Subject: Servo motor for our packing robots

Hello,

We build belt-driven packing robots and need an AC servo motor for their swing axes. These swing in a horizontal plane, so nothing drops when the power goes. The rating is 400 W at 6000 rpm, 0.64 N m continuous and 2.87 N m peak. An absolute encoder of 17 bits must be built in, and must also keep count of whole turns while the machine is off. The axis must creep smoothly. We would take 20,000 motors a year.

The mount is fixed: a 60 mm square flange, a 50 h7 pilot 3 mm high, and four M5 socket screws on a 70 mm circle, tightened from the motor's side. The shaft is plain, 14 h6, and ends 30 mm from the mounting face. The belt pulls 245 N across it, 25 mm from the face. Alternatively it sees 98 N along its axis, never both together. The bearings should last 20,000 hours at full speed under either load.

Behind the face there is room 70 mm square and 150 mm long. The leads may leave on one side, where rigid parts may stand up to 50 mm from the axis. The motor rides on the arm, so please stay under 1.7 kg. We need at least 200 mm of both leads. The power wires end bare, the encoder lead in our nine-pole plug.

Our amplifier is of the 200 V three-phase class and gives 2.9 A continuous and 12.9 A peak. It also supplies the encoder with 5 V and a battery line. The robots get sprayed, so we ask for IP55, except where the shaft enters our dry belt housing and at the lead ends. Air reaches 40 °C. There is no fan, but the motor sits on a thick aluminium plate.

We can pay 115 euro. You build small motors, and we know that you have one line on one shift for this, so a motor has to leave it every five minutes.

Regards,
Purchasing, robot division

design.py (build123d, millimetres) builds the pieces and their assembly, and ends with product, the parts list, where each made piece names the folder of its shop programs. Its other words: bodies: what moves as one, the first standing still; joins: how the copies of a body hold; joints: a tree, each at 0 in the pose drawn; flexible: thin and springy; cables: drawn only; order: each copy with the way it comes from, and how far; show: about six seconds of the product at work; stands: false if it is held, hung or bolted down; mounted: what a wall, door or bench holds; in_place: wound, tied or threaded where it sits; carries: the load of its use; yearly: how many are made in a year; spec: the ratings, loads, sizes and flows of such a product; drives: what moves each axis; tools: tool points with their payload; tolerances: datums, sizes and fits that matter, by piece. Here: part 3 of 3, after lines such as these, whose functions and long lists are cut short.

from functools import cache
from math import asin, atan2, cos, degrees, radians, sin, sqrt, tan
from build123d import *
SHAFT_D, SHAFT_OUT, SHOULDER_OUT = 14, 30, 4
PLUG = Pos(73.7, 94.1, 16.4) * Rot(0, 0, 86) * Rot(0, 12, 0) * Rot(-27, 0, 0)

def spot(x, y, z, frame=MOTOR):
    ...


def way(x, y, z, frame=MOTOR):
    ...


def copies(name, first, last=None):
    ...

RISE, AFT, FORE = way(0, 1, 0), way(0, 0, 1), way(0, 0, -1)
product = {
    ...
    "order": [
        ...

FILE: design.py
        {"group": "electronics", "steps": [
            {"put": ["Main board-1"]},
            {"put": ["LED-1", "Header socket-1"], "from": FORE, "travel": 8},
            {"put": ["Board socket-1"], "from": AFT, "travel": 8}]},
        {"put": ["@electronics"], "from": AFT, "travel": 15},
        {"put": copies("Board screw", 3), "from": AFT, "travel": 25},
        {"put": copies("Base screw", 2), "from": AFT, "travel": 25},  # once the lit head is shifted onto the tracks by its signals, and trimmed to the U phase
        {"put": ["Gasket-1"], "from": AFT, "travel": 35},
        {"group": "cover", "steps": [
            {"put": ["Encoder cover-1"]},
            {"put": ["Cable grommet-1"], "from": RISE, "travel": 10},
            {"put": ["Encoder outlet-1"], "from": RISE, "travel": 15},
            {"put": ["Cable tie-1"], "in_place": "tied"}]},  # the encoder cable's strain relief
        {"put": ["Board plug-1"], "from": AFT, "travel": 10},  # its contacts go in once the cable is through the cover
        {"put": ["@cover"], "from": AFT, "travel": 35},
        {"put": copies("Sealing washer", 4), "from": AFT, "travel": 10},
        {"put": copies("Cover screw", 4), "from": AFT, "travel": 40},
        {"put": ["Encoder plug-1"], "from": [0, 0, 1], "travel": 30},
        {"put": ["Clamp half-2"], "from": way(0, 0, -1, PLUG), "travel": 12},
        {"put": ["Clamp half-1"], "from": way(0, 0, 1, PLUG), "travel": 12},
        {"put": ["Clamp nut-1"], "from": way(0, 0, 1, PLUG), "travel": 8},
        {"put": ["Clamp nut-2"], "from": way(0, 0, -1, PLUG), "travel": 8},
        {"put": ["Clamp screw-1"], "from": way(0, 0, 1, PLUG), "travel": 16},
        {"put": ["Clamp screw-2"], "from": way(0, 0, -1, PLUG), "travel": 16},
    ],
    "show": [{"move": {"shaft": 90}, "seconds": 0.8}, {"move": {"shaft": 180}, "seconds": 0.8}, {"move": {"shaft": 1620}, "seconds": 2.8, "steady": True}, {"move": {"shaft": 0}, "seconds": 1.8}],
    "carries": [{"on": ["Shaft-1"], "newtons": 245}],
    "stands": False,
    "mounted": ["Front bracket-1"],
    "spec": {"grams": 1500, "volts": 200, "watts": 400, "ip": 55, "mates": [["Front bracket-1", "PCD 70"]],
             "loads": [{"on": "Shaft-1", "newtons": 245, "way": [0, 0, -1], "at": spot(0, 0, -SHAFT_OUT + 5)}, {"on": "Shaft-1", "newtons": 98, "way": AFT, "at": spot(0, 0, -SHAFT_OUT)},
                       {"joint": "shaft", "newton_metres": 2.87}]},
}
